We need an electric cargo octocopter with a winch. Our customers are flying contractors who supply hill farms and forestry crews: seedlings, feed, fencing, tools. They hover over ground where nobody can land, lower the load and leave. It has to carry 30 kg on two battery packs for 18 minutes, or 40 kg on one pack. The load must go down 15 m in half a minute, come off by itself once it is down, and the pilot should see what weight is hanging.

One person has to fold and unfold it without tools, and it must not take off with an arm unlocked. Open, it works from a 3.5 m square pad. Folded, it goes in a van space 1.4 m wide, 1.3 m long and 1.3 m high. Two people lift it, so 60 kg at most without packs. Take-off mass stays under 120 kg, because that is what the parachute is good for. Losing any one rotor must not bring it down. It works outdoors at IP55, from -20 to 45 °C. The packs are fixed, our customers own them already: 152 mm wide, 279 long, 316 high, 11.3 kg, 52.22 V and 38 Ah, with side latches and blade contacts.

Plan for 2,000 a year and a build cost under €8,000 without packs. We have the usual drone builder's shop with mills, lathes, printers, saws, a laser, a press brake, a bonding room and an electronics bench. Around us are suppliers for castings, stampings, plastics, rubber, forgings, extrusions, composites, springs, boards and coatings.

## Design

**What the brief comes down to**

I budget 47 kg for the aircraft with its winch. Two packs and 30 kg make 47 + 22.6 + 30 = 99.6 kg; one pack and 40 kg make 98.3 kg. A piece-by-piece estimate comes nearer 53.6 kg, so I size for 106 kg, or 1,040 N. The worst arm load is both its rotors at full speed, 470 N. The winch carries 400 N.

**Getting eight rotors onto the pad and into the van**

1. *Four coaxial pairs.* Eight single rotors round the edge of a 3.5 m square, three to a side, could have a radius of nearly 3.5/6 = 0.58 m. That is up to 8π × 0.58² = 8.5 m² of disc, against 5.1 m² for four pairs of 635 mm radius, and would save power. But they need eight arms, folds and locks, so they lose on cost and folded size. The pairs span 3,083 by 2,600 mm, with 61 mm between front and rear discs seen from above.

2. *Direct-drive motors.* Four arms give 4 × 470 = 1,880 N, 1.8 times the weight at 106 kg. A rotor needs 14 N m at full thrust against the motor's 16 N m peak. Hover takes about 14 × 130/260 × 520/470 = 7.7 N m on average against 9 N m lasting. A 48 rpm/V winding idles at 48 × 52.22 = 2,507 rpm, so no reducer is needed. Each shaft runs in a 6002 and a 6003 bearing.

3. *Arms that fold past each other.* Front arms fold 112° rearward about vertical pins. Rear arms fold 108.5° forward about pins that lean 16°, which lifts their motors 204 mm (739 × sin 16°), over the front roots. With upright rear pins, motors and roots would meet. One front fork serves both sides, turned over; the lean makes the rear forks handed.

**Keeping an arm open in flight**

4. *A gate behind each arm.* The rear pin's lean has a price: thrust tries to fold the arm. At 55 mm from the pin the gate's screw holds 470 × sin 16° × 740/55 = 1.74 kN, and I allow 1.9 kN. As a beam 92 mm long, 14.5 mm thick and 8 mm wide beside its M8 thread, the gate sees about 155 MPa. That is too near the yield of a die casting, so it is forged in 7075. A sprung catch holds it shut.

5. *Two sensors in series per lock.* One sees the gate, the other the dropped catch. A broken lead reads as open, and the flight software must then refuse to take off.

6. *Carbon arm tubes, 52 by 48 mm.* At the rear root's mouth 470 N × 636 mm over 3,780 mm³ gives 79 MPa. The 22 mm cable holes further out see about 70 MPa before stress concentration. Two 16 mm carbon stays steady each rear arm; the lock is sized without them. They pull off by hand before folding.

**Holding the blades**

7. *Folding blades on clamped sleeves.* A 190 g blade pulls about 0.19 × 262² × 0.24 = 3.1 kN at 2,500 rpm. It swings on a 14 mm steel sleeve held at both ends, in a forged 7075 hub and in a clamp plate. The M8 bolt clamps the sleeve at full torque while the blade stays free. Bush pressure is 3,100/(14 × 15) = 15 MPa. Blades are bought in balanced carbon pairs.

**A frame round the packs**

8. *Two box beams and three crossbeams.* A moulded carbon frame would be lighter, but the cost aim at 2,000 a year favours sawn 6061 extrusions. The side beams are 54 by 62 mm with 3 mm walls. The bays lie before and behind the middle crossbeam, with 280.5 mm for the 279 mm pack. Flying on one pack moves the balance about 11.3 × 160/98 = 18 mm, which the rotors trim out.

9. *Landing hoops.* These are 32 by 1.5 mm 6061 tube, bent soft and then aged, leaning out 13.5°. A cross brace ties the front legs. Folding both rear arms first carries 7.5 kg each forward by 930 mm, and the balance by 2 × 7.5 × 930/53.6 = 260 mm, to about 270 mm ahead of the hoops' middle. Shins splayed 16° would set the feet 293 mm out, and a push could tip the aircraft. Splayed 35°, they set them 401 mm out and leave 130 mm. With the balance 700 mm up, a 10° slope takes 700 × tan 10° = 123 mm of that, too close on estimated masses: until the balance is measured, this order is for level ground only.

**Lowering the load without a rope guide**

10. *A narrow, deep drum.* A drum 50 mm wide would let the rope stray 12° at the eyelet 114 mm below, and need a level-wind. At 10.5 mm wide it strays 2° and lays itself. Four turns by 18 layers at a mean radius of 47 mm hold 21 m; 20 m is usable.

11. *Drive.* The full drum needs 392 N × 0.068 m = 26.7 N m, and about 1 N m more for the hook and its counterweight. The gear motor gives 27 lasting and 50 peak, which is enough because the torque falls as rope runs out; its brake holds 75. At 960°/s, 20 m takes about 25 s.

12. *Load cells and an open hook.* The winch hangs on four load cells, which weigh the load. A slack sling slips off the open hook, and a counterweight keeps the empty rope taut.

**Power and signals**

Hover draws 13,000/52.22 = 249 A at about 100 kg, and nearer 270 A at the 105 kg of one pack and 40 kg. Each socket is good for 300 A lasting and 530 A for ten seconds; whether that covers the rise in current as a single pack empties has to be worked out. A potted board feeds eight speed controllers through 80 A fuses. Each 9 mm feed runs through the fork into the arm tube, where slack lets the arm fold. One CAN pair for all eight rotors would keep the harness simpler, but one short could stop them all in flight. So each feed has its own CAN and enable drivers on the distribution board, which let go of a line that sticks, and a short in it stops one rotor only. The winch and each pack have their own CAN drivers too. Two bus cables join that board to the flight controller, and either can command all eight rotors.

**Who makes what**

- Extruded, sawn and drilled: beams, crossbeams, motor mounts.
- Die-cast A380, with seats machined: forks, arm roots, motor bases and bells, controller cases, leg sockets. Most run at 4,000 to 16,000 a year, so the tools pay; the handed rear forks need a tool each for 2,000. Castings ask for draft and even walls.
- Forged: hubs, clamp plates and gates in 7075, the hook in 42CrMo4.
- Laser-cut and bent 5052: winch cheeks, guide bridge, pack shelves, stay and tail brackets.
- Moulded: ASA for the nose, tail and masts; PA6-GF30 for guards, guides and fairlead.
- Turned: shafts, fold pins, drum, drum axle.
- Bought: blades, carbon tubes, stators and magnets, bearings, winch gear motor, radars, cameras, parachute, sockets, plugs.

**Order of building, and getting back in**

1. Fix the nut plates, join the beams, add stay lugs and forks.
2. Fit leg sockets, hoops and brace, then the bays and the bench-built winch.
3. Fit avionics and distribution board, wire, test, then pour the potting. Close nose and tail.
4. Build each arm aside: tube, root, mount, controllers, motors. Pin it in, then fit gate and catch.
5. Fit the stays, then the balanced propellers.

With the propeller off, two holes in each bell let a key reach the base screws, so a motor comes off whole. Plugs in the feeds and phase leads free a controller. The potted board is replaced, not repaired.

**Verdict against the brief**

- 30 kg and 40 kg: to be flown. Thrust is 1.8 times the weight at 106 kg. Full thrust draws about 530 A, which would overload a single pack's socket if it were good for 300 A only, so both sockets bear 530 A for ten seconds; whether the packs can give that has to be checked.
- 18 minutes: missed. 2 × 38 × 52.22/13,000 gives 18.3 minutes to empty packs, with no reserve. At 106 kg expect nearer 17. Larger rotors on longer arms must win the time back, with a reserve; the pad has room up to (3,500 − 61)/4 = 860 mm radius, but the weight they add, motor torque and folded size have to be worked out.
- 15 m in half a minute: met, 20 m in about 25 s.
- Load releases itself: to be tested with real slings. Weight shown: to be tested. The load cells measure it; the remote has to display it.
- Folding without tools: met, as stays, catches, gates and plungers work by hand. Whether one person can lift a plunger and swing a 7.5 kg arm together is still to be tried. The stays come off as four loose rods. On each side the rear arm goes first, as a folded front motor bars its way. Either side may begin, or both rear arms: on level ground the feet stand far enough apart for any such order.
- No take-off unlocked: to be tested. Two sensors per arm give the signal; the flight software has to act on it.
- 3.5 m pad: met with the present rotors, 3,083 mm.
- Van space: met with the present rotors, about 1.18 wide, 1.12 long and 1.08 m high.
- 60 kg empty: met at 47 kg budgeted, and at the 53.6 kg estimate; to be weighed.
- 120 kg at take-off: met, about 106 kg.
- One rotor lost: to be flown. On two packs, with the opposite arm trimmed to match, 2 × 260 + 2 × 470 = 1,460 N remains against 1,040 N; on one pack this thrust draws about 530 × 6/8 = 398 A, which the sockets bear for seconds only. Just staying up asks 14 × 1,040/1,460 = 10 N m of each motor against 9 lasting; the time until they overheat has to be worked out, and stronger motors fitted if it is too short to land.
- Packs: met for size, 1.5 mm free lengthwise and 2.6 mm across. Latches and blade contacts have to be checked against a customer's pack.
- IP55 and -20 to 45 °C: to be tested.
- €8,000: not costed; the parts list has to be priced before release. Sawn extrusions, shared castings and four folds instead of eight serve it.

The model that follows doesn't have the larger rotors yet, and until they grow it falls short of your 18 minutes. It can't be released for flights on one pack until the packs are known to give 530 A and the sockets to last in hover, since people could be hurt.

design.py (build123d, millimetres) builds the pieces and their assembly, and ends with product, the parts list, where each made piece names the folder of its shop programs. Part 1 of 5:

FILE: design.py
"""Coaxial cargo octocopter with a winch: four folding arms, eight rotors, battery bays empty."""
from collections import namedtuple
from functools import cache
from math import atan, cos, degrees, pi, radians, sin, tan

from build123d import *


CUT = Mode.SUBTRACT
UP = (Align.CENTER, Align.CENTER, Align.MIN)
X, Y, Z = Vector(1, 0, 0), Vector(0, 1, 0), Vector(0, 0, 1)
PITCH = {3: 0.5, 4: 0.7, 5: 0.8, 6: 1.0, 8: 1.25, 10: 1.0}     # M10 is the fine thread
CLEAR = {2.9: 3.2, 3: 3.4, 3.5: 3.9, 4: 4.5, 4.2: 4.6, 5: 5.5, 6: 6.6, 8: 9}
PILOT = {2.9: 2.3, 3.5: 2.8, 4.2: 3.3}
COVE, SMALL_COVE = 1.3, 0.6             # the mouldings' inside corners: half a wall, and a quarter at a boss's root or where the face behind would sink
SHUT_OFF = 3                            # lean of an edge along which cavity and core shut on each other
EDGE_BREAK = 0.4

# Skeleton
SWEEP = 27                              # arms ahead of and behind the x axis
FRONT_ROOT, FRONT_ARM = Vector(296, -355, 653), 660
REAR_ROOT, REAR_ARM = Vector(170, 317, 714), 740
REAR_ROLL = 16                          # the rear folds lean, to lift their motors over the front roots
ROTOR_R = 635

# Frame
BEAM_X, BEAM_W, BEAM_H, BEAM_WALL = 143, 54, 62, 3
BEAM_BOTTOM, BEAM_FRONT, BEAM_REAR, BEAM_MITRE = 683, -361, 405, 40
BEAM_TOP, BEAM_IN = BEAM_BOTTOM + BEAM_H, BEAM_X - BEAM_W / 2
CROSS_D, CROSS_H, CROSS_WALL = 64, 60, 2.5
PORTS = [(a, b) for a in (-21, 21) for b in (-13, 13)]         # fork bolts
PORT_ROLL = degrees(atan(tan(radians(REAR_ROLL)) / cos(radians(SWEEP))))
MID_Y, MID_D, MID_BOTTOM, MID_TOP = -19, 26, 655, 721
MID_PORTS = (692, 712)
MID_WINDOW_X, MID_WINDOW_Z, MID_WINDOW = 66, 686, (38, 36, 7)
JOINT_SCREWS = [(a, b) for a in (-15, 15) for b in (-20, 20)]  # side beam to front crossbeam
NUT_PLATE_T, JOINT_KEEPER, LEG_KEEPER = 5, (33, 0), (7, 0)      # one small screw keeps each nut plate in its place
RIVET_NUT, BRIDLE_Y, BRIDLE_Z, EYE_REACH = (9, 13), (-270, 245), 702, 17      # the parachute's four anchors
SLEEVE_D, SLEEVE_BORE = 10, 7
CLEAT_Y, CLEAT_SCREW, SEAT_LENGTH = (-135, 240), 13, 104
STEP_Y, STEP_SIZE = -255, (30, 120)
PACK, PACK_FLOOR = (152, 279, 316), MID_BOTTOM
GUIDE_Z, GUIDE_LOW_Z, GUIDE_SCREW_X, GUIDE_TONGUE = 702, 676, 32, 90
GUIDE_T, GUIDE_LIP, GUIDE_FLARE, PACK_PLAY = 3.5, 20, 8, 1.3       # 280.5 lie free between guide and socket
GUIDE_SCREW = (3.5, 13, 7.3, 1.9)       # countersunk: size, length, head
SHELF_IN, SHELF_L, SHELF_T, SHELF_SCREWS = 22, 100, 4, (30, 64)
SOCKET_SCREW_X, SOCKET_SCREW_Z, SOCKET_W, SOCKET_T, SOCKET_HEAD = 34, 676, 84, 7, 36      # the contacts stand on the middle crossbeam, a thin flange hangs down its face
FEED_HOLE_X, SIGNAL_HOLE_X, TAIL_HOLE_X, TAIL_HOLE_DROP = 100, 124, 75, 6     # cable ways in the crossbeams
SOCKET_LEAD_Y, SOCKET_LEAD_Z, BATTERY_HOLE, WINCH_HOLE = 28.5, 727, (-340, 708), (126, -80)    # and in the side beams
GROMMET_HOLES = {"Battery": 26, "Fork": 24, "Feed": 21, "Signal": 12, "Lead": 10, "Sensor": 9, "Phase": 8}

# Fold: x along the arm, y to the side that it folds to, z along the pin
FLANGE_U, FLANGE_T = -25, 7
FORK_WALL_IN, FORK_WALL_OUT, FORK_EDGE, FORK_END = -31, -36, 34, 70
FORK_IN, FORK_OUT, FORK_DRAFT, SADDLE_T = 30.3, 38.2, 1.2, 4.4
CHEEKS, CHEEK_T, CHEEK_H, CHEEK_BACK = (43, 67), 6.4, 54, -55
GATE_U, GATE_W, GATE_PIN, GATE_FACE, GATE_BACK = 55, 16, (38, -46), 31, 45.5
CATCH_PIN, CATCH_W, CATCH_SPRING_Z, CATCH_BACK, GATE_NECK = (-42, 46.5), 15, 25.5, 9, 5
SENSOR_D, SENSOR_L, SENSOR_WAY = 6.5, 24, (7, -23)
SENSORS = [(-17, 43), (-48.5, 19)]      # in series: one sees the shut gate's barb, the other the tail of the dropped catch
STOW_R, STOW_ANGLE, STOW_BOSS = 20, 35, 13      # about the fold pin: the root's hole, into which the plunger drops when the arm is folded
PLUNGER_THREAD, PLUNGER_PIN, PLUNGER_DROP, PLUNGER_LIFT = 10, 7, 4.5, 6
DOWEL_D, DOWEL_L, DOWEL_OUT = 8, 10, 3.5        # slotted pins that take the arm's twist: round the four bolts in front, between them at the rear
REAR_DOWELS = [(-23, 0), (23, 0)]
PIN_V, PIN_D, PIN_HEAD = 28, 12, (18, 4)
KNUCKLE_D, KNUCKLE_H, BUSH_D, BUSH_FLANGE = 25, 59, 14, 1.5
ROOT_PLATE, ROOT_FLOOR, ROOT_END, ROOT_D, ROOT_DOWEL = 12, 18, 104, 58, 88
FINGER = 29.2
TUBE_D, TUBE_WALL, TUBE_SEAT = 52, 2, 52.3
FOLD, GATE_OPEN, CATCH_OPEN = {"front": 112, "rear": 108.5}, 118.5, 13

# Motor mount: x along the arm
MOUNT_L, MOUNT_W, MOUNT_H, MOUNT_PANEL = 84, 84, 76, (1.5, 40)       # a sunk panel runs along each side
MOUNT_PORTS = [(a, b) for a in (-35, 35) for b in (-27, 27)]
MOUNT_DOWEL, MOUNT_DOWEL_L = -32, 80        # it pins the tube, and its ends clock both motor bases
BASE_SCREWS = [(a, b) for a in (-20.5, 20.5) for b in (-20.5, 20.5)]
LAMP_DEPTH = 38

# Motor: z from the face that stands on the mount
BASE_D, BASE_FLOOR, BASE_RIM, BASE_TEETH, BASE_SLOTS = 148, 2.4, 9, 16, 30
STATOR_D, STATOR_BORE, STATOR_Z, STATOR_H = 100, 78, 18, 33
MAGNET_BORE, MAGNET_D, MAGNET_Z, MAGNET_TOP = 101.4, 109, 17, 52
POST_TOP, POST_HOLE = 54, 26
LOW_BEARING, LOW_BEARING_Z = (15, 32, 9), 5         # 6002
TOP_BEARING, TOP_BEARING_Z = (17, 35, 10), 40       # 6003
NOSE_Z = TOP_BEARING_Z + TOP_BEARING[2]
CIRCLIP = (37, 1.6)                                 # DIN 472 groove for a 35 bore
SHAFT_WAIST = (17, LOW_BEARING_Z + LOW_BEARING[2] + 2.5, TOP_BEARING_Z - 2.5)      # between the two shoulders
SHAFT_D, BEARING_PRESS, BELL_BORE, BELL_PLAY = 21, 0.01, 17, 0.03      # the bell slides on, and the shaft's screw clamps it
BELL_VANES, BELL_PORT, BAFFLE_BORE = 15, 12, 112
TOP_HOUSING = TOP_BEARING[1] - 0.02                 # N7
BELL_D, BELL_RIM_Z, BELL_SKIRT, BELL_FACE, BELL_PILOT, BELL_TOP = 170, 45, 54, 66, 30, 69
SHROUD_SCREW_R = 65
HUB_SCREWS = [(a, b) for a in (-15.5, 15.5) for b in (-22, 22)]
HUB_FLANGE, HUB_TOP, HUB_STOP, HUB_POCKET, HUB_SADDLE = 6, 20.5, 20.5, 15, 24
BLADE_ROOT_T, THRUST_T, WAVE_T = 16, 1.5, 0.8       # on each pivot: the root between two thrust washers, and the wave washer that sets its friction
HUB_STACK = HUB_TOP + BLADE_ROOT_T + 2 * THRUST_T + WAVE_T
HUB_PILLAR = HUB_STACK - 0.3                        # the clamp plate seats on the two pivot sleeves alone
PIVOT_R, PIVOT_D, PLATE_T = 40, 14, 8
PIVOT_BOLT, PIVOT_BORE, PIVOT_HEAD_Z, PIVOT_SLEEVE, PIVOT_SPIGOT = (8, 50), 8.5, 9, 27, 3.7
FORGE_STOCK, CAST_STOCK = 0.8, 0.5

# Blade: x from its pivot, y toward the leading edge
BLADE_ROOT_R, BLADE_NECK, BLADE_BUSH, BLADE_FOLD = 18, 24, 16, 100
BLADE_ROWS = [  # station, leading edge, trailing edge, thickness, pitch
    (20, 17, -17, 15, 0), (45, 19, -21, 14, 4), (70, 29, -44, 13, 9), (100, 41, -70, 13, 10), (135, 43, -71, 12.5, 10),
    (300, 31, -52, 9.5, 8), (450, 21, -34, 6.2, 7.5), (570, 12, -21, 3.4, 7), (ROTOR_R - PIVOT_R, 4, -16, 2.2, 7)]
BLADE_CAMBER = 0.055                    # 260 N and 14 N m at 2230 rpm, the motor's most under load

# Speed controller: x along the arm toward the motor, z from the tube's axis
ESC_FROM_MOTOR = {"front": 205, "rear": 252}
ESC_L, ESC_W, ESC_LIP, ESC_CROWN = 132, 86, 50, 61
ESC_BOARD, ESC_BOARD_Z = (120, 76), 45
BOARD_T, BOARD_CORNER, BOARD_HOLE = 1.6, 3, 3.2
CORE_HOLE, CORE_PITCH = 4.4, 9                             # for a feed's two 6 mm2 cores, which are soldered in
ESC_SCREWS = [(a, b) for a in (-54, 54) for b in (-33, 33)]
ESC_PAD, ESC_PAD_X, ESC_PAD_GAP = (52, 70, 1.5), 20, 1.2
ESC_FEED_X, ESC_FEED_D = -30, 22
FEED_D, PHASE_D, LAMP_LEAD_D, LAMP_LEAD_X = 9, 5, 2, ESC_FEED_X + 8
PHASE_X, PHASE_Y, PHASE_Z, LAMP_PLUG = 52.5, (-14, 0, 14), 40.5, (-18, 0)       # the leads are soldered flat on their lands, in line with the grommets
PHASE_PLUG, FEED_PLUG, FEED_PLUG_AT = (9, 24), (16, 44), (-108, 0, 9)      # the feed's plug is mated outside, and pushed back into the tube
GUARD_GAP, GUARD_T, GUARD_SIDE, GUARD_EARS = 0.3, 2.6, 48, (-80, 82)
GUARD_EAR_Y, GUARD_HEAD_H, GUARD_PILOT_H = 33, 7, 13
SEAL_RIM, SEAL_GAP = 2, 1.5                                # the case squeezes the rim by a quarter
ESC_SKIRT = GUARD_GAP + GUARD_T + SEAL_GAP

# Stays
STAY_Z, STAY_D, STAY_EYE_T, STAY_EYE_REACH, STAY_PIN = 644, 16, 17, 14, 6
STAY_SHEET, STAY_ARM_U, STAY_ARM_V = 4, -60, (95, 165)
STAY_BODY_X, STAY_BODY_Y, STAY_OFF = 198, (79, -79), 550

# Landing gear: the hoop lies in a leaning plane, and its sizes run down that plane
LEG_D, LEG_WALL, LEG_R, LEG_LEAN, LEG_TOE = 32, 1.5, 64, 13.5, 1.5
LEG_X, LEG_Y, LEG_SPAN = 136, 9, 542
LEG_START, LEG_KNEE, KNEE_BEND, FOOT_BEND, LEG_RISE = 95, 300, 35, 175, 175      # the splayed shins set the feet 401 out, so that it stands with both rear arms folded
LEG_SOCKET_L, LEG_BOLT, LEG_SEAT, LEG_CHAMFER = 165, 130, 32.2, 0.8
LEG_SCREWS = [(a, b) for a in (-2, 16) for b in (-34, 34)]
BRACE_D, BRACE_AT, BRACE_BOLTS, BRACE_BOLT_X, BRACE_GAP = 25, 212, (30, -32), 44, 20
SOLE = 5

# Nose
HOOD_RIM, HOOD_TOP, HOOD_BACK, HOOD_SIDE, SHELL = 665, 762, -323, 166, 2.5
TEMPLE, BROW, TIP, HOOD_FRONT = (162, -410, 730), (69, -510, 762), (38, -600, 716), -610
COLLAR_X, COLLAR_FRONT, COLLAR_TOP = 190, -405, 712
POD_X, POD_FRONT, POD_TOP, POD_LEAN = (-118, -84), -578, 742, 0.6
CHIN_Z = 636
NOSE_SCREWS = [(-132, -470), (132, -470), (-48, -588), (48, -588)]
HOOD_SCREW_Y, COLLAR_SCREWS = -331, [(-179, -378), (179, -378)]
DRAINS = [(-100, -420), (100, -420), (0, -570)]
RADAR_Y, RADAR_D, RADAR_BASE_H, RADAR_H, RADAR_SCREW_R = -420, 100, 18, 168, 32
PLINTH_R, RADAR_SEAT = 68, HOOD_TOP + 4             # the hood sweeps up to the radar's foot
RADAR_RING, RADAR_GROOVE = (82, 1.5), (2, 1.15)        # O-ring between the radar's base and the hood
CAMERA_AT, GIMBAL_D, GIMBAL_L, GIMBAL_EAR = (-548, 706), 42, 24, 25
FLOOD_Z, FLOOD_SIZE, FLOOD_SCREWS = 661, (48, 24, 22), [(-47, 5), (47, 5)]
WHIP_AT = (82, -500)
MAST_X, MAST_D, MAST_STEP, MAST_H, MAST_SCREW = 240, 54, 68, 119, 32
VISION_SIZE, VISION_Z, VISION_SCREW = (36, 22, 66), 660, 14
TRAY_Z, TRAY_T, TRAY_W, TRAY_FRONT, TRAY_TOP = 648, 2.2, 170, -542, 679
TRAY_SCREWS = [(side * x, z) for x, z in ((70, 673), (14, 657)) for side in (-1, 1)]
DAMPER_H, DAMPER_HOLE, DAMPERS = 9, 5, [(a, b) for a in (-46, 46) for b in (-55, 55)]      # the controller floats at about 15 Hz, under the rotors' 24 to 83
FC_LID = (108, 126, 2, 4)
FC_GASKET, FC_LIFT, FC_WINDOW, FC_WINDOW_X = (107, 103, 3), 2, (63, 15), -7.5      # the case squeezes the foam by a third
FC_AT, FC_SIZE, FC_BOARD, FC_BOARD_Z = Vector(-24, -478, TRAY_Z + TRAY_T + DAMPER_H + FC_LID[2] + FC_LIFT), (104, 100, 22), (92, 72), 6
FC_SCREWS = [(a, b) for a in (-41, 41) for b in (-31, 31)]
FC_EARS = [(-30, -56), (30, 56)]
FC_PLUGS = {"controller power": -31, "controller bus": -20.5, "second bus": -10, "radio": 1, "vision": 15}     # along the edge at the window
FC_PLUG_Z, FC_PAIR = FC_BOARD_Z + BOARD_T + 2.2, 3
RADIO_AT, RADIO_SIZE, RADIO_SCREW = Vector(58, -455, TRAY_Z + TRAY_T), (44, 76, 16), 30
PDB_AT, PDB_SIZE, PDB_T, PDB_POST = Vector(0, -368, 691), (204, 76), 2.4, 8
PDB_SCREWS = [(a, b) for a in (-96, 96) for b in (-10, 32)]
POT_SIZE, POT_FOOT, POT_WALL, POT_H = (212, 83), 3, 1.8, 19      # the tray in which that board is potted; z from the crossbeam

# Tail
TAIL_Y = REAR_ROOT.Y + CROSS_D / 2
TAIL_T, TAIL_TOP, TAIL_FOOT, TAIL_END = 3, 739, 680, 498
TAIL_SCREWS = [(a, b) for a in (-44, 44) for b in (707, 733)]
CHUTE_Y, CHUTE_Z, CHUTE_SIZE = 416, 330, (112, 114, 370)      # 4.6 litres
CHUTE_SCREWS = [(385, 675), (445, 655), (425, 615)]
REAR_RADAR_Y, REAR_RADAR_Z, REAR_RADAR_SIZE, REAR_RADAR_SCREWS = 489, 570, (112, 28, 84), (602, 638)
COVER_RIM, COVER_END, COVER_T, COVER_SCREW = 660, 490, 3.5, (96, 336)

# Winch
# The drum is four ropes wide and 18 layers deep: the rope strays 2 degrees at most from the eyelet, and lays itself
DRUM_D, DRUM_FLANGE, DRUM_W, DRUM_CHEEK, ROPE_D = 50, 148, 10.5, (3, 5), 2.5       # polyethylene rope that breaks at 5.8 kN
WOUND_R, FULL_R = 47, 68                # the rope's middle, on average and on the full drum
DRUM_AT = Vector(0, MID_Y + WOUND_R, 576)
WINCH_IN, WINCH_T, WINCH_TOP, WINCH_BOTTOM = (BEAM_W - BEAM_WALL) / 2, 4, 626, 478
CELL_X, CELL_Y, CELL_D = 43, 30, 20     # four cells, so that a swinging load only pulls and pushes on them
KEEPER_ANGLES = (160, 270, 350)         # spacers that pass 1 over the flanges, and keep slack turns in
GEAR_SHAFT, GEAR_PILOT, GEAR_SCREW_R = 14, 40, 37
AXLE_BEARING, AXLE_PILOT, AXLE_SCREW_R = (12, 28, 8), 16, 17        # 6001
BRIDGE_Z, BRIDGE_T, BRIDGE_SCREW = 462, 3, (14, 487)
FAIRLEAD_D, FAIRLEAD_H, FAIRLEAD_NECK, EYELET_D = 68, 52, 16, 12
DOCK_RISE = 32
ROPE_OUT = 20000
HOOK_TOP, HOOK_T, HOOK_EYE, HOOK_SHOULDER, HOOK_THROAT = 425, 26, -14, -42, -80
WEIGHT_D, WEIGHT_H, WEIGHT_WALL = 106, 53, 4.5
SLING_ROOM = 15                         # between the cone and each side of the bill, for a sling's eye


# Features that many pieces share

Bore = namedtuple("Bore", "at along d depth tap thread ream sink", defaults=(0, 0, False, 0))


def tapped(at, along, size, thread, depth=None):
    """A metric tapped hole; without a depth it is blind, and drilled three pitches past its thread."""
    return Bore(Vector(at), Vector(along), round(size - PITCH[size], 1), depth or thread + 3 * PITCH[size], size, thread)


def plain(at, along, d, depth, ream=False, sink=0):
    return Bore(Vector(at), Vector(along), d, depth, ream=ream, sink=sink)


def drill(bores):
    """Cuts the holes of a table from the piece in hand."""
    for d, depth in sorted({(b.d, b.depth) for b in bores} | {(b.tap, b.thread) for b in bores if b.tap}):
        with Locations(*[Plane(b.at, z_dir=b.along) for b in bores if (d, depth) in ((b.d, b.depth), (b.tap, b.thread))]):
            Cylinder(d / 2, depth, align=UP, mode=CUT)
    for b in (b for b in bores if b.sink):
        with Locations(Plane(b.at, z_dir=b.along)):
            Cone(b.sink / 2, b.d / 2, (b.sink - b.d) / 2, align=UP, mode=CUT)


def turned(profile, mode=Mode.ADD):
    """Revolves an outline of (radius, z) about the z axis; a corner's third number is its radius."""
    with BuildSketch(Plane.XZ) as outline:
        Polygon(*[corner[:2] for corner in profile], align=None)
        for corner in (c for c in profile if len(c) > 2):
            fillet(outline.vertices().sort_by_distance(corner[:2])[0], corner[2])
    if outline.sketch.faces()[0].normal_at().Y > 0:
        return revolve(-outline.sketch.faces()[0], Axis.Z, mode=mode)
    return revolve(outline.sketch, Axis.Z, mode=mode)


def posts(points, root, tip, d, draft=1.0, mode=Mode.ADD):
    """Round bosses or cored holes along z, d across at the tip and wider toward the root."""
    height = abs(tip - root)
    with Locations(*[Plane((x, y, root), z_dir=(0, 0, tip - root)) for x, y in points]):
        Cone(d / 2 + height * tan(radians(draft)), d / 2, height, align=UP, mode=mode)


def coved_posts(points, root, tip, d, draft=1.0, mode=Mode.ADD):
    """Bosses as above, whose roots are rounded into the level face that they stand on."""
    height = abs(tip - root)
    r = d / 2 + height * tan(radians(draft))
    with BuildPart(mode=Mode.PRIVATE) as boss:
        turned([(0, -0.5), (r + 2 * SMALL_COVE, -0.5), (r + 2 * SMALL_COVE, -0.02), (r, -0.02, SMALL_COVE), (d / 2, height), (0, height)])
    with Locations(*[Plane((x, y, root), z_dir=(0, 0, tip - root)) for x, y in points]):
        add(boss.part, mode=mode)


def sharp_edges(part, inside=True, least=40):
    """The edges at which the faces of a piece meet in an inside (or outside) corner, and turn by more than so many degrees."""
    normals = {}
    for face in part.faces():
        for edge in face.edges():
            normals.setdefault(edge, []).append(face.normal_at(edge @ 0.5))
    return ShapeList(edge for edge, n in normals.items()
                     if len(n) == 2 and n[0].get_angle(n[1]) > least and part.is_inside(edge @ 0.5 + (n[0] - n[1]) * 0.05) == inside)


def block(plane, length, width, depth, radius=0, draft=0, mode=Mode.ADD):
    """A rectangle on the plane, drawn along its normal (against it, if depth is negative) with draft."""
    with BuildSketch(plane) as outline:
        RectangleRounded(length, width, radius) if radius else Rectangle(length, width)
    return extrude(outline.sketch, depth, taper=draft, mode=mode)


def prism(plane, corners, depth, both=False, draft=0, mode=Mode.ADD):
    """A polygon on the plane, drawn along its normal; a corner's third number is its radius."""
    return extrude(plane * rounded(corners), depth, both=both, taper=draft, mode=mode)


def rounded(corners):
    face = Face(Wire.make_polygon([c[:2] for c in corners]))
    for corner in (c for c in corners if len(c) > 2):
        face = face.fillet_2d(corner[2], [face.vertices().sort_by_distance(corner[:2])[0]])
    return face if face.normal_at().Z > 0 else -face


def drafted(corners, half, draft):
    """A flat piece that parts at z = 0: its outline narrows toward both faces."""
    inset, count = half * tan(radians(draft)), len(corners)
    points = [Vector(*c[:2]) for c in corners]
    turn = 1 if sum(p.cross(q).Z for p, q in zip(points, points[1:] + points[:1])) > 0 else -1
    inner = []
    for k, corner in enumerate(corners):
        a, b = (points[k] - points[k - 1]).normalized(), (points[(k + 1) % count] - points[k]).normalized()
        shift = Z.cross(a + b) * (turn * inset / (1 + a.dot(b)))
        outward = a.cross(b).Z * turn > 0
        inner.append((corner[0] + shift.X, corner[1] + shift.Y, *(r - inset if outward else r + inset for r in corner[2:])))
    return loft([Pos(0, 0, -half) * rounded(inner), rounded(corners), Pos(0, 0, half) * rounded(inner)], ruled=True)


def level(z, x=0, y=0):
    return Plane((x, y, z))


def across(x, y=0, z=0):
    """The plane that looks along +x, with y and z as its axes."""
    return Plane((x, y, z), x_dir=Y, z_dir=X)


def facing(y, x=0, z=0):
    """The plane that looks toward the nose, with x and z as its axes."""
    return Plane((x, y, z), x_dir=X, z_dir=-Y)


def circle_of(radius, count, start=0):
    return [polar(radius, start + 360 * k / count) for k in range(count)]


def polar(radius, angle):
    return radius * cos(radians(angle)), radius * sin(radians(angle))


def mirrored(piece, about):
    with BuildPart() as twin:
        add(mirror(piece, about, mode=Mode.PRIVATE))
    return twin.part


def bent(plane, path, thickness, radius, width):
    """A strip bent along the path (its middle line), drawn both ways from the plane."""
    with BuildSketch(plane) as strip:
        with BuildLine():
            FilletPolyline(*path, radius=radius + thickness / 2)
        trace(line_width=thickness)
    return extrude(strip.sketch, width / 2, both=True)


# Motors, hubs and blades

SHROUD_SCREWS = circle_of(SHROUD_SCREW_R, 3)
BASE_HOLES = ([plain((x, y, BASE_FLOOR + 2), -Z, CLEAR[6], BASE_FLOOR + 2) for x, y in BASE_SCREWS]
              + [tapped((x, y, BASE_TEETH), -Z, 3, 8) for x, y in SHROUD_SCREWS] + [plain((MOUNT_DOWEL, 0, 0), Z, 6.2, 2.4)])
MAGNET_SEAT, PILOT_FIT = MAGNET_D + 0.1, BELL_PILOT - 0.04
BELL_PARTING = BELL_SKIRT + EDGE_BREAK + CAST_STOCK        # the rim's lower edge is cast with its chamfer, and the upper one is turned
BELL_BREAK = [(BELL_D / 2 - 2, BELL_SKIRT + 6.4), (BELL_D / 2, BELL_SKIRT + 3.6)]
KEY_HOLES = circle_of(Vector(BASE_SCREWS[0]).length, 2)     # under the hub: a key reaches the base's screws through them, and the motor comes off whole
BELL_HOLES = [tapped((x, y, BELL_FACE), -Z, 5, 11, 11) for x, y in HUB_SCREWS] + [plain((x, y, BELL_FACE), -Z, 8, 4) for x, y in KEY_HOLES]


@cache
def motor_base_casting():
    rim, seat, low, top, s = BASE_D / 2, STATOR_BORE / 2, LOW_BEARING[1] / 2, TOP_BEARING[1] / 2, CAST_STOCK
    with BuildPart() as base:
        turned([(POST_HOLE / 2, -s), (rim + 0.6, -s), (rim + 0.3, BASE_RIM - 1.5), (rim - 0.1, BASE_RIM), (rim - 0.3, BASE_TEETH),
                (rim - 2.2, BASE_TEETH), (rim - 2.6, BASE_FLOOR), (seat + 2.4, BASE_FLOOR), (seat + 2, STATOR_Z + s),
                (seat + 0.8, STATOR_Z + s), (seat + 0.3, STATOR_Z + STATOR_H), (seat - 2, STATOR_Z + STATOR_H),
                (seat - 2.9, BASE_FLOOR + 2), (22, BASE_FLOOR + 2), (20.8, POST_TOP), (top - 0.3, POST_TOP),
                (top - 0.8, TOP_BEARING_Z + s), (low - 0.3, TOP_BEARING_Z + s), (low - 1.2, LOW_BEARING_Z - s), (POST_HOLE / 2 + 0.3, LOW_BEARING_Z - s)])
        with BuildSketch(level(BASE_FLOOR + 2)):    # ribs from the bearing post to the stator seat
            with PolarLocations(29, 4):
                Rectangle(16.5, 3.6)
        extrude(amount=26, taper=1.5)
        with BuildSketch(level(BASE_TEETH)):        # air inlets; the phase leads leave through three of them
            with PolarLocations(rim - 1, BASE_SLOTS):
                Rectangle(8, 10)
        extrude(amount=BASE_RIM + 0.5 - BASE_TEETH, taper=4, mode=CUT)
        posts(SHROUD_SCREWS, BASE_FLOOR, BASE_TEETH, 6.5, 1.5)
    return base.part


def make_motor_base():
    rim, seat, low, top = BASE_D / 2, STATOR_BORE / 2, LOW_BEARING[1] / 2, TOP_HOUSING / 2
    groove, stack = CIRCLIP[0] / 2, STATOR_Z + STATOR_H
    with BuildPart() as base:
        add(motor_base_casting())
        turned([(0, -2), (rim + 2, -2), (rim + 2, BASE_RIM + 0.2), (rim, BASE_RIM + 0.2), (rim, EDGE_BREAK), (rim - EDGE_BREAK, 0), (0, 0)], CUT)
        turned([(seat, STATOR_Z), (seat + 4, STATOR_Z), (seat + 4, stack), (seat - 0.5, stack), (seat, stack - 0.5)], CUT)
        turned([(0, LOW_BEARING_Z - 1), (low, LOW_BEARING_Z - 1), (low, TOP_BEARING_Z - 0.5), (low + 0.5, TOP_BEARING_Z), (top, TOP_BEARING_Z),
                (top, NOSE_Z), (groove, NOSE_Z), (groove, NOSE_Z + CIRCLIP[1]), (top, NOSE_Z + CIRCLIP[1]),
                (top, POST_TOP - 0.5), (top + 0.5, POST_TOP), (0, POST_TOP)], CUT)
        drill(BASE_HOLES)
    return base.part


@cache
def motor_bell_casting():
    rim, ring, bore, pilot, s = BELL_D / 2, MAGNET_SEAT / 2, TOP_BEARING[0] / 2, BELL_PILOT / 2, CAST_STOCK
    with BuildPart() as bell:
        turned([(bore - 0.3, NOSE_Z - s), (11, NOSE_Z - s), (11.2, 54), (13.4, 56), (13.8, 63), (36, 63), (51, 61.4), (51.6, MAGNET_TOP - s),
                (ring - 0.7, MAGNET_TOP - s), (ring - 0.3, BELL_RIM_Z), (ring + 2.2, BELL_RIM_Z), (ring + 2.7, 60), (80, 57), (rim - 2.6, 56), (rim - 2.3, BELL_SKIRT),
                (rim - EDGE_BREAK, BELL_SKIRT), (rim + s, BELL_PARTING), (rim + 0.3, 58), (rim - 3, 59.4), (38, BELL_FACE - 0.2), (36, BELL_FACE + s), (pilot + 0.5, BELL_FACE + s),
                (pilot + 0.3, BELL_TOP + s), (bore - 0.9, BELL_TOP + s)])
        with BuildPart(mode=Mode.ADD):              # fan vanes, from the magnet seat to the rim
            with BuildSketch(level(61)):
                with PolarLocations(70, BELL_VANES):
                    Rectangle(28, 2.8)
            extrude(amount=-12, taper=2)
            turned([(50, 48), (rim, 48), (rim, 56), (80, 58), (50, 62)], Mode.INTERSECT)
        with BuildSketch(level(BELL_RIM_Z)):        # ports over the magnets: the vanes draw their air through the stator
            with PolarLocations(ring, BELL_VANES, 180 / BELL_VANES):
                Rectangle(10, BELL_PORT)
        extrude(amount=14.5, taper=2, mode=CUT)
        posts(HUB_SCREWS, 64, BELL_FACE - 11, 9.5, 2)
        posts(HUB_SCREWS, BELL_FACE - 11, BELL_FACE + s, 3, 2, CUT)
    return bell.part


def make_motor_bell():
    ring, bore, pilot = MAGNET_SEAT / 2, BELL_BORE / 2, PILOT_FIT / 2
    with BuildPart() as bell:
        add(motor_bell_casting())
        turned([(0, BELL_TOP), (pilot - 0.5, BELL_TOP), (pilot, BELL_TOP - 0.5), (pilot, BELL_FACE), (40, BELL_FACE), (40, BELL_TOP + 2), (0, BELL_TOP + 2)], CUT)
        turned([(0, NOSE_Z - 2), (13, NOSE_Z - 2), (13, NOSE_Z), (bore + 0.5, NOSE_Z), (bore, NOSE_Z + 0.5), (bore, BELL_TOP), (0, BELL_TOP)], CUT)
        turned([(49, BELL_RIM_Z), (ring + 0.5, BELL_RIM_Z), (ring, BELL_RIM_Z + 0.5), (ring, MAGNET_TOP), (49, MAGNET_TOP)], CUT)
        turned([(BELL_D / 2, BELL_RIM_Z), (BELL_D, BELL_RIM_Z), (BELL_D, BELL_BREAK[0][1]), *BELL_BREAK], CUT)
        drill(BELL_HOLES)
    return bell.part


def make_motor_shroud():
    r, z = BASE_D / 2 - 1, BASE_TEETH
    with BuildPart() as shroud:
        with BuildSketch(Plane.XZ):
            with BuildLine():
                Polyline((r + 0.6, z + 18), (r, z), (r - 2, z), (r - 1.4, z + 18))
                outer = TangentArc((r + 0.6, z + 18), (r + 9, z + 30), tangent=(0.6, 18))
                inner = TangentArc((r - 1.4, z + 18), (r + 7.6, z + 31.6), tangent=(0.6, 18))
                Polyline(outer @ 1, (r + 8.97, z + 31.6), inner @ 1)
            make_face()
        revolve(axis=Axis.Z)
        turned([(BAFFLE_BORE / 2, z), (r - 1, z), (r - 1, z + 2), (BAFFLE_BORE / 2 + 0.1, z + 2)])      # baffle: no air passes outside the magnet ring
        fillet(shroud.edges().filter_by_position(Axis.Z, z + 1.9, z + 2.1).sort_by(SortBy.LENGTH)[-1], SMALL_COVE)
        posts(SHROUD_SCREWS, z + 2, z, CLEAR[3], mode=CUT)
    return shroud.part


LOW_SEAT, TOP_SEAT = ((bearing[0] + BEARING_PRESS) / 2 for bearing in (LOW_BEARING, TOP_BEARING))      # k5
BELL_SEAT = (BELL_BORE - BELL_PLAY) / 2
SHAFT_PROFILE = [(LOW_SEAT - 0.5, LOW_BEARING_Z), (LOW_SEAT, LOW_BEARING_Z + 0.5), (LOW_SEAT, LOW_BEARING_Z + LOW_BEARING[2]), (SHAFT_D / 2, LOW_BEARING_Z + LOW_BEARING[2]),
                 (SHAFT_D / 2, TOP_BEARING_Z), (TOP_SEAT, TOP_BEARING_Z), (TOP_SEAT, NOSE_Z - 0.5), (BELL_SEAT, NOSE_Z), (BELL_SEAT, BELL_TOP - 1), (BELL_SEAT - 0.5, BELL_TOP - 0.5)]
SHAFT_THREAD = tapped((0, 0, BELL_TOP - 0.5), -Z, 8, 17, BELL_TOP - 0.5 - LOW_BEARING_Z)


def make_motor_shaft():
    with BuildPart() as shaft:
        turned([(0, LOW_BEARING_Z), *SHAFT_PROFILE, (0, BELL_TOP - 0.5)])
        waist, low, high = SHAFT_WAIST
        turned([(waist / 2, low), (SHAFT_D, low), (SHAFT_D, high), (waist / 2, high)], CUT)
        drill([SHAFT_THREAD])
    return shaft.part


PIVOTS = [(-PIVOT_R, 0), (PIVOT_R, 0)]
HUB_PARTING, PLATE_PARTING, PLATE_W = 3, 2, 34
PLATE_SPIGOT = PIVOT_SLEEVE - PIVOT_SPIGOT - (HUB_STACK - HUB_TOP)


@cache
def hub_forging():
    s = FORGE_STOCK
    with BuildPart() as hub:
        with BuildSketch(level(HUB_PARTING)) as outline:
            RectangleRounded(46, 59, 7.5)
            SlotCenterToCenter(2 * PIVOT_R, 35)
            fillet(outline.vertices().filter_by(lambda v: 22 < abs(v.X) < 24 and abs(v.Y) < 18), 4)
        extrude(outline.sketch, HUB_FLANGE + s - HUB_PARTING, taper=5)
        extrude(outline.sketch, -HUB_PARTING - s, taper=5)
        posts(PIVOTS, HUB_FLANGE + s, HUB_TOP + s, 29, 5)
        posts([(0, 0)], HUB_FLANGE + s, HUB_POCKET + 4, 34, 5)
        block(level(HUB_FLANGE + s), 2 * HUB_STOP + 14, 17, HUB_PILLAR - HUB_FLANGE, 3, 4)
    return hub.part


HUB_BOLT_HOLES = [plain((x, y, 0), Z, CLEAR[5], HUB_FLANGE + 1) for x, y in HUB_SCREWS]
HUB_SPOT_FACES = [plain((x, y, HUB_FLANGE), Z, 10, 2) for x, y in HUB_SCREWS]
HUB_SPIGOTS = [plain((x, y, HUB_TOP), -Z, PIVOT_D, PIVOT_SPIGOT) for x, y in PIVOTS]
HUB_PIVOT_HOLES = [plain((x, y, 0), Z, PIVOT_BORE, HUB_TOP) for x, y in PIVOTS]
HUB_HEAD_SEATS = [plain((x, y, 0), Z, 14, PIVOT_HEAD_Z) for x, y in PIVOTS]
HUB_RECESSES = [plain((0, 0, 0), Z, BELL_PILOT, 4), plain((0, 0, 0), Z, 26, HUB_POCKET)]


def make_rotor_hub():
    with BuildPart() as hub:
        add(hub_forging())
        block(level(0), 130, 80, -2, mode=CUT)
        block(level(HUB_PILLAR), 130, 80, 2, mode=CUT)
        for side in (-1, 1):                        # blade seats; the two posts between them stop the folding blades
            block(level(HUB_TOP, side * (HUB_STOP + 25)), 50, 80, HUB_STACK - HUB_TOP + 2, mode=CUT)
        block(level(HUB_TOP), HUB_SADDLE, 80, HUB_STACK - HUB_TOP, mode=CUT)
        drill(HUB_RECESSES + HUB_BOLT_HOLES + HUB_SPOT_FACES + HUB_SPIGOTS + HUB_PIVOT_HOLES + HUB_HEAD_SEATS)
    return hub.part


@cache
def clamp_plate_forging():
    s = FORGE_STOCK
    with BuildPart() as plate:
        with BuildSketch(level(PLATE_PARTING)) as outline:
            SlotCenterToCenter(2 * PIVOT_R, PLATE_W)
        extrude(outline.sketch, 3, taper=5)
        extrude(outline.sketch, -PLATE_PARTING - s, taper=5)
        posts(PIVOTS, PLATE_PARTING + 3, PLATE_T + s, 22, 15)
        block(level(PLATE_PARTING + 3), 2 * PIVOT_R - 10, 12, 2.5, draft=15)
        posts([(0, 0)], PLATE_PARTING + 3, PLATE_T - 0.2, 20, 20)
    return plate.part


PLATE_SPIGOTS = [plain((x, y, 0), Z, PIVOT_D, PLATE_SPIGOT) for x, y in PIVOTS]


def make_clamp_plate():
    with BuildPart() as plate:
        add(clamp_plate_forging())
        block(level(0), 130, 50, -2, mode=CUT)
        block(level(PLATE_T), 130, 50, 2, mode=CUT)
        drill(PLATE_SPIGOTS + [plain((x, y, 0), Z, PIVOT_BORE, PLATE_T) for x, y in PIVOTS])
    return plate.part


def blade_stations(count=30):
    """The rows at even steps, on curves that pass through the given ones without overshoot."""
    rates = [[(v - u) / (b[0] - a[0]) for u, v in zip(a, b)] for a, b in zip(BLADE_ROWS, BLADE_ROWS[1:])]
    slopes = [[1, 0, 0, 0, 0], *([2 * p * q / (p + q) if p * q > 0 else 0 for p, q in zip(a, b)] for a, b in zip(rates, rates[1:])), rates[-1]]
    for i in range(count):
        x = BLADE_ROWS[0][0] + (BLADE_ROWS[-1][0] - BLADE_ROWS[0][0]) * i / (count - 1)
        k = max(k for k, row in enumerate(BLADE_ROWS[:-1]) if row[0] <= x)
        h = BLADE_ROWS[k + 1][0] - BLADE_ROWS[k][0]
        t = (x - BLADE_ROWS[k][0]) / h
        yield [(1 + 2 * t) * (1 - t) ** 2 * a + t * (1 - t) ** 2 * h * p + t * t * (3 - 2 * t) * b + t * t * (t - 1) * h * q
               for a, b, p, q in zip(BLADE_ROWS[k], BLADE_ROWS[k + 1], slopes[k], slopes[k + 1])]


def blade_curve(station, side):
    """Back (1), face (-1) or camber line (0) of a section, from the leading to the trailing edge; both edges keep a 1 mm land."""
    x, lead, trail, thick, pitch = station
    foil, points = min((x - BLADE_ROWS[0][0]) / 60, 1), []
    for k in range(9):
        t = (1 - cos(pi * k / 8)) / 2
        y = lead + (trail - lead) * t
        swell = abs(sin(pi * t ** (1 - 0.4 * foil))) ** (0.45 + 0.3 * foil) if 0 < k < 8 else 0
        middle = y * tan(radians(pitch)) + 4 * BLADE_CAMBER * foil * (lead - trail) * t * (1 - t)
        points.append(Vector(x, y, middle + side * (0.5 + (thick - 1) / 2 * swell)))
    return Edge.make_spline(points, parameters=[k / 8 for k in range(9)])


@cache
def make_blade_ccw():
    # Bought in balanced pairs from a propeller maker: carbon and epoxy skins on a foam core, solid at the root, 190 g
    # At 2500 rpm it pulls 3.1 kN, 10 MPa beside the eye. Its first twisting mode lies near 500 Hz, twelve times the rotor's speed.
    # At full thrust and 20 m/s the root bears 83 N m, and the tip rises 29 of the 54 that it has under the stays.
    sections = []
    for station in blade_stations():
        back, face = blade_curve(station, 1), blade_curve(station, -1)
        sections.append(Face(Wire([back, Edge.make_line(back @ 1, face @ 1), face, Edge.make_line(face @ 0, back @ 0)])))
    with BuildPart() as blade:
        loft(sections)
        with BuildSketch():
            Circle(BLADE_ROOT_R)
            Rectangle(BLADE_NECK, 2 * BLADE_ROOT_R, align=(Align.MIN, Align.CENTER))
        extrude(amount=BLADE_ROOT_T / 2, both=True, taper=1)
        Cylinder(BLADE_BUSH / 2, BLADE_ROOT_T, mode=CUT)
    return blade.part


def make_blade_cw():
    return mirrored(make_blade_ccw(), Plane.XZ)


# Speed controllers

PHASE_HOLES = [plain((ESC_L / 2, y, PHASE_Z), -X, GROMMET_HOLES["Phase"], 5) for y in PHASE_Y]
ESC_CASE_HOLES = [tapped((x, y, ESC_BOARD_Z), Z, 3, 7) for x, y in ESC_SCREWS] + PHASE_HOLES
SADDLE_R = TUBE_D / 2 + GUARD_T


def crown(drop):
    """All that lies under the case's arched top, or that far inside it."""
    half = GUARD_SIDE + 2
    with BuildSketch(Plane.YZ) as arch:
        with BuildLine():
            ThreePointArc((-half, ESC_LIP + 1.5 - drop), (0, ESC_CROWN - drop), (half, ESC_LIP + 1.5 - drop))
            Polyline((half, ESC_LIP + 1.5 - drop), (half, 0), (-half, 0), (-half, ESC_LIP + 1.5 - drop))
        make_face()
    return extrude(arch.sketch, ESC_L, both=True, mode=Mode.PRIVATE)


@cache
def esc_case_casting():
    floor = ESC_BOARD_Z + ESC_PAD_GAP
    with BuildPart() as room:
        block(level(ESC_SKIRT), ESC_L - 3.6, ESC_W - 3.6, 58, 4, 0.9)
        add(crown(1.9), mode=Mode.INTERSECT)
        block(level(ESC_CROWN, ESC_PAD_X), ESC_PAD[0] + 3, ESC_W, floor - ESC_CROWN, draft=3, mode=CUT)
        posts(ESC_SCREWS, ESC_CROWN, ESC_BOARD_Z, 6.5, 2, CUT)
    with BuildPart() as case:
        block(level(ESC_LIP), ESC_L + 4, 2 * GUARD_SIDE, 12, 7, 1.5)
        add(crown(0), mode=Mode.INTERSECT)
        block(level(ESC_LIP), ESC_L, ESC_W, ESC_SKIRT - ESC_LIP, 6, 0.8)
        add(room.part, mode=CUT)
        with BuildSketch(level(ESC_CROWN, ESC_PAD_X)):      # gaps between the fins, over the power stage
            with GridLocations(5.2, 0, 10, 1):
                Rectangle(3.6, ESC_W - 8)
        extrude(amount=floor + 3 - ESC_CROWN, taper=2, mode=CUT)
        Cylinder(SADDLE_R + SEAL_GAP, ESC_L + 10, rotation=(0, 90, 0), mode=CUT)
    return case.part


def make_esc_case():
    with BuildPart() as case:
        add(esc_case_casting())
        drill(ESC_CASE_HOLES)
    return case.part


def board(size, screws, thickness=BOARD_T, feeds=()):
    with BuildPart() as laminate:
        block(Plane.XY, *size, thickness, BOARD_CORNER)
        with Locations(*screws):
            Hole(BOARD_HOLE / 2)
        drill([plain((x, y, 0), Z, CORE_HOLE, thickness) for x, y in feeds])
    return laminate.part


def make_esc_board():
    return board(ESC_BOARD, ESC_SCREWS, feeds=[(ESC_FEED_X, side * CORE_PITCH / 2) for side in (-1, 1)])


def make_thermal_pad():
    with BuildPart() as pad:
        block(Plane.XY, *ESC_PAD, 2)
    return pad.part


GUARD_WALL_IN, GUARD_WALL_TOP = ESC_W / 2 + COVE, ESC_LIP - 0.5


def guard_pocket():
    """The room between the guard's side walls."""
    with BuildPart() as pocket:
        lean = GUARD_WALL_TOP * tan(radians(0.8))
        prism(Plane.YZ, [(-GUARD_WALL_IN, 0), (GUARD_WALL_IN, 0), (GUARD_WALL_IN + lean, GUARD_WALL_TOP), (-GUARD_WALL_IN - lean, GUARD_WALL_TOP)], 120, both=True)
    return pocket.part


def guard_windows(side, reach=GUARD_SIDE + 1):
    """Five windows in one side wall, narrowing inward."""
    grow = 2 * (reach - GUARD_SIDE) * tan(radians(3))
    with BuildPart() as windows:
        with BuildSketch(facing(side * reach, -2, 25)):
            with GridLocations(18, 0, 5, 1):
                RectangleRounded(12 + grow, 18 + grow, 2 + grow / 2)
        extrude(amount=side * (reach - GUARD_WALL_IN + 1), taper=3)
        add(guard_pocket(), mode=CUT)
    return windows.part


def tube_seat():
    with BuildPart() as seat:
        Cylinder(TUBE_D / 2, 260, rotation=(0, 90, 0))
    return seat.part


def make_esc_guard():
    """One half; two of them clamp the tube. Each has its screw heads on one side and its pilots on the other."""
    z, end, top, seat = GUARD_GAP, ESC_L / 2 + 1, GUARD_WALL_TOP, ESC_BOARD_Z - BOARD_T
    ears = lambda side: [(x, side * GUARD_EAR_Y) for x in GUARD_EARS]
    with BuildPart() as guard:
        prism(Plane.YZ, [(-GUARD_SIDE, z), (GUARD_SIDE, z), (GUARD_SIDE - 0.8, top), (0.8 - GUARD_SIDE, top)], 110, both=True)
        prism(Plane.XZ, [(-end - 3, z), (end + 1, z), (end - 1, top - 8), (end - 8, top), (-end + 4, top), (-end - 2, top - 8)], 60, both=True, mode=Mode.INTERSECT)
        add(guard_pocket(), mode=CUT)
        prism(level(z), [(-end - 2, -GUARD_SIDE + 1), (end, -GUARD_SIDE + 1), (GUARD_EARS[1] + 8, -GUARD_EAR_Y - 6), (GUARD_EARS[1] + 8, GUARD_EAR_Y + 6),
                         (end, GUARD_SIDE - 1), (-end - 2, GUARD_SIDE - 1), (GUARD_EARS[0] - 8, GUARD_EAR_Y + 6), (GUARD_EARS[0] - 8, -GUARD_EAR_Y - 6)], GUARD_T)
        with BuildPart(mode=Mode.ADD):                      # saddle over the tube
            prism(Plane.XZ, [(-98, z), (100, z), (99, 32), (-97, 32)], 32, both=True)
            Cylinder(SADDLE_R, 220, rotation=(0, 90, 0), mode=Mode.INTERSECT)
        fillet(sharp_edges(guard.part).filter_by(Axis.X), COVE)
        for side in (-1, 1):                                # fenders that lead the folding blades past the case
            with BuildPart(mode=Mode.ADD):
                block(level(z, -end - 15, side * 21), 30, 3.2, top - z, draft=0.8)
                prism(Plane.XZ, [(-end, z), (-end, top), (-end - 9, top), (-end - 28, 24), (-end - 28, z)], 40, both=True, mode=Mode.INTERSECT)
        coved_posts(ESC_SCREWS, z + GUARD_T, seat, 9.4, 0.8)
        coved_posts(ears(1), z + GUARD_T, GUARD_HEAD_H, 8.6)
        coved_posts(ears(-1), z + GUARD_T, GUARD_PILOT_H, 8.6)
        posts(ESC_SCREWS, z, seat - 2.4, 6.2, 0.8, CUT)
        posts(ESC_SCREWS, seat - 2.4, seat, CLEAR[3], mode=CUT)
        posts(ears(1), z, GUARD_HEAD_H, CLEAR[4.2], 0.5, CUT)
        posts(ears(-1), z, GUARD_PILOT_H, PILOT[4.2], 0.5, CUT)
        add(tube_seat(), mode=CUT)
        posts([(ESC_FEED_X, 0)], 32, 20, ESC_FEED_D, 2, CUT)
        for side in (-1, 1):
            add(guard_windows(side), mode=CUT)
    return guard.part


def over_saddle(lift):
    """All that lies under the guard's floor and saddle, or so far over them."""
    with BuildPart() as below:
        block(level(GUARD_GAP + GUARD_T + lift), 2 * ESC_L, 2 * ESC_W, -50)
        Cylinder(SADDLE_R + lift, 2 * ESC_L, rotation=(0, 90, 0))
        if not lift:
            fillet(sharp_edges(below.part), COVE)
    return below.part


def make_esc_seal():
    """A rim under the case's skirt, and on a strap from it a plug that shuts the saddle's hole round the leads."""
    floor = level(GUARD_GAP + GUARD_T)
    with BuildPart() as plug:
        posts([(ESC_FEED_X, 0)], SADDLE_R + 1, 20, ESC_FEED_D + 0.8, 2)
        Cylinder(TUBE_D / 2 + 0.4, 2 * ESC_L, rotation=(0, 90, 0), mode=CUT)
    with BuildPart() as seal:
        block(floor, ESC_L + 3, ESC_W, 40, 6, 1)
        block(floor, ESC_L - 7, ESC_W - 7, 40, 3, -1, CUT)
        block(level(20, (ESC_FEED_X - ESC_L / 2) / 2), ESC_FEED_X + ESC_L / 2, 8, 15, draft=2)
        posts([(ESC_FEED_X, 0)], 20, SADDLE_R + 3, ESC_FEED_D + 5, 2)
        add(over_saddle(SEAL_RIM), mode=Mode.INTERSECT)
        add(over_saddle(0), mode=CUT)
        add(plug.part & over_saddle(0))
        drill([plain((x, 0, 0), Z, d, SADDLE_R + 3) for x, d in ((ESC_FEED_X, FEED_D - 0.6), (LAMP_LEAD_X, LAMP_LEAD_D - 0.3))])
    return seal.part


# Folds and arms

def fork_flange(roll):
    """The face on which a fork is bolted to the frame, in the fork's own axes."""
    normal = Vector(cos(radians(SWEEP)), *(sin(radians(SWEEP)) * c for c in polar(1, -roll)))
    return Plane((FLANGE_U, 0, 0), x_dir=Y - normal * normal.Y, z_dir=normal)

def fork_cable_ways(roll):
    """Through the flange, and for the sensor's lead through both walls; the lower one drains."""
    flange, wall = fork_flange(roll), FORK_OUT - 0.75
    return [plain(flange.origin + flange.z_dir * FLANGE_T, -flange.z_dir, GROMMET_HOLES["Fork"], FLANGE_T),
            *[plain((*SENSOR_WAY, side * wall), -Z * side, GROMMET_HOLES["Sensor"], 7.5) for side in (-1, 1)]]


def stow_point(fold=0):
    """Where the root's stow hole lies, with the arm folded so far."""
    u, v = polar(STOW_R, STOW_ANGLE + fold)
    return u, PIN_V + v


def lead_in(at, along, d):
    """A countersink at the far mouth of a bore."""
    return plain(at, along, d - 1, 2, sink=d + 1)


def fork_holes(roll):
    flange, length = fork_flange(roll), CHEEKS[1] - CHEEKS[0] + 10
    return [plain((0, PIN_V, FORK_OUT), -Z, PIN_D, 2 * FORK_OUT + 1, ream=True, sink=PIN_D + 1), lead_in((0, PIN_V, -FORK_OUT), Z, PIN_D),
            *[tapped((*stow_point(FOLD["rear" if roll else "front"]), side * FORK_OUT), -Z * side, PLUNGER_THREAD, 7, 7) for side in (-1, 1)],
            *[plain(flange.from_local_coords(p), flange.z_dir, DOWEL_D, FLANGE_T + 0.5 if roll else DOWEL_OUT + 0.3) for p in (REAR_DOWELS if roll else PORTS)],
            *[plain(flange.from_local_coords(p), flange.z_dir, CLEAR[6], FLANGE_T + 0.5) for p in PORTS],
            plain(flange.origin, flange.z_dir, GROMMET_HOLES["Fork"], FLANGE_T + 0.5),
            *[plain(way.at - way.along, way.along, way.d, way.depth + 1) for way in fork_cable_ways(roll)[1:]],
            *[plain((CHEEKS[0] - 5, v, side * w), X, SENSOR_D + 0.1, 10) for v, w in SENSORS for side in (-1, 1)],
            *[plain((CHEEKS[1] + 5, v, side * w), -X, d, length) for (v, w), d in ((GATE_PIN, 6), (CATCH_PIN, 4)) for side in (-1, 1)]]


def fork_channel(roll):
    """The room for the arm's root, open toward +y and at the outer end."""
    slope, far = tan(radians(FORK_DRAFT)), FORK_EDGE + 18
    with BuildPart() as channel:
        wide = FORK_IN + (far - FORK_WALL_IN) * slope
        prism(Plane.YZ, [(FORK_WALL_IN, -FORK_IN, 2), (far, -wide), (far, wide), (FORK_WALL_IN, FORK_IN, 2)], 90, both=True)
        prism(Plane.XY, [(-90, FORK_WALL_IN), (FORK_END, FORK_WALL_IN), (FORK_END, far), (-90, far)], 50, both=True, mode=Mode.INTERSECT)
        split(bisect_by=fork_flange(roll).offset(FLANGE_T))
        add(fork_mouth())
    return channel.part


def fork_mouth():
    """A shallow rebate round the channel's outer end, level with the outer saddle; its edges lean, as the die's halves shut along them."""
    far, back = FORK_EDGE + 18, CHEEKS[1] + SADDLE_T / 2
    wide, deep = FORK_IN + (far - FORK_WALL_IN) * tan(radians(SHUT_OFF)), back - (far - FORK_WALL_IN) * tan(radians(FORK_DRAFT))
    with BuildPart() as mouth:
        prism(Plane.YZ, [(FORK_WALL_IN, -FORK_IN, 2), (far, -wide), (far, wide), (FORK_WALL_IN, FORK_IN, 2)], 90)
        prism(Plane.XY, [(back, FORK_WALL_IN), (FORK_END + 6, FORK_WALL_IN), (FORK_END + 11, far), (deep, far)], 50, both=True, mode=Mode.INTERSECT)
    return mouth.part


def gate_notch():
    """Lets the shut gate into the channel's edges."""
    with BuildPart() as notch:
        block(facing(FORK_EDGE + 1, GATE_U), GATE_W + 1.4, 2 * FORK_OUT + 4, FORK_EDGE + 2 - GATE_FACE, draft=SHUT_OFF)
    return notch.part


@cache
def fork_casting(roll):
    flange, seat, depth = fork_flange(roll), ROOT_D / 2 + 0.15, FORK_EDGE - FORK_WALL_OUT
    with BuildPart() as saddles:                    # two ribs in which the root's sleeve lands
        for u in CHEEKS:
            block(facing(FORK_WALL_IN, u), SADDLE_T, 80, FORK_WALL_IN - 6, draft=FORK_DRAFT)
        Cylinder(seat, 200, rotation=(0, 90, 0), mode=CUT)
        prism(Plane.YZ, [(-0.5, -seat), (7, -seat - 0.2), (7, seat + 0.2), (-0.5, seat)], 100, both=True, mode=CUT)
    with BuildPart() as fork:
        with BuildSketch(facing(FORK_EDGE)):
            with Locations(((FORK_END - 60) / 2, 0)):
                Rectangle(FORK_END + 60 - 2, 2 * FORK_OUT)
        extrude(amount=depth, taper=0.8)
        chamfer(fork.faces().sort_by(Axis.Y)[0].edges().filter_by(Axis.X), 4)
        with BuildPart(mode=Mode.ADD):              # collar: two cheeks with the gate between them
            for u in CHEEKS:
                block(facing(FORK_EDGE, u), CHEEK_T, 2 * CHEEK_H, FORK_EDGE - CHEEK_BACK, draft=0.8)
                block(facing(FORK_EDGE, u), CHEEK_T, 2 * CHEEK_H, -12, draft=1.5)
            prism(Plane.YZ, [(CHEEK_BACK + 1, -60, 18), (46, -60, 14), (46, 60, 14), (CHEEK_BACK + 1, 60, 18)], 90, both=True, mode=Mode.INTERSECT)
        with BuildPart(mode=Mode.ADD):              # lugs round the fold pin and the stow plunger
            block(facing(FORK_EDGE, -5), 54, 2 * FORK_OUT, -17, draft=0.8)
            prism(Plane.XY, [(-30, FORK_EDGE), (20, FORK_EDGE), (8, PIN_V + 15, 8), (-14, PIN_V + 22, 10), (-26, PIN_V + 20, 7)], 50, both=True, mode=Mode.INTERSECT)
        split(bisect_by=flange)
        add(fork_channel(roll), mode=CUT)
        add(gate_notch(), mode=CUT)
        with BuildPart(mode=Mode.ADD):
            add(saddles.part)
            block(Plane.XY.offset(-FORK_IN - 2), 2 * FORK_END, 80, 2 * FORK_IN + 4, mode=Mode.INTERSECT)
    return fork.part


def fork(roll):
    with BuildPart() as part:
        add(fork_casting(roll))
        drill(fork_holes(roll))
        if not roll:                                # the dowels' holes end in the drill's point
            with Locations(*[fork_flange(roll) * Pos(*p, DOWEL_OUT + 0.3) for p in PORTS]):
                Cone(DOWEL_D / 2, 0, 0.3 * DOWEL_D, align=UP, mode=CUT)
    return part.part


def make_front_fork():
    return fork(0)


def make_left_rear_fork():
    return fork(REAR_ROLL)


def make_right_rear_fork():
    return fork(-REAR_ROLL)


ROOT_HOLES = [plain((0, PIN_V, KNUCKLE_H / 2), -Z, BUSH_D, KNUCKLE_H, ream=True, sink=BUSH_D + 1), lead_in((0, PIN_V, -KNUCKLE_H / 2), Z, BUSH_D),
              plain((ROOT_DOWEL, 0, ROOT_D / 2), -Z, 5, ROOT_D),
              *[plain((*stow_point(), side * KNUCKLE_H / 2), -Z * side, PLUNGER_PIN + 0.5, PLUNGER_DROP + 1.5) for side in (-1, 1)]]


def root_core():
    """What the die's slide forms: the tube's socket and the cable way."""
    with BuildPart() as core:
        with Locations(across(ROOT_FLOOR)):
            Cone(TUBE_SEAT / 2 - 1.3, TUBE_SEAT / 2 - 1.3 + (ROOT_END - ROOT_FLOOR) * 0.012, ROOT_END - ROOT_FLOOR, align=UP)
        with Locations(across(ROOT_PLATE - 1)):
            Cone(15, 15.3, ROOT_FLOOR - ROOT_PLATE + 1, align=UP)
    return core.part
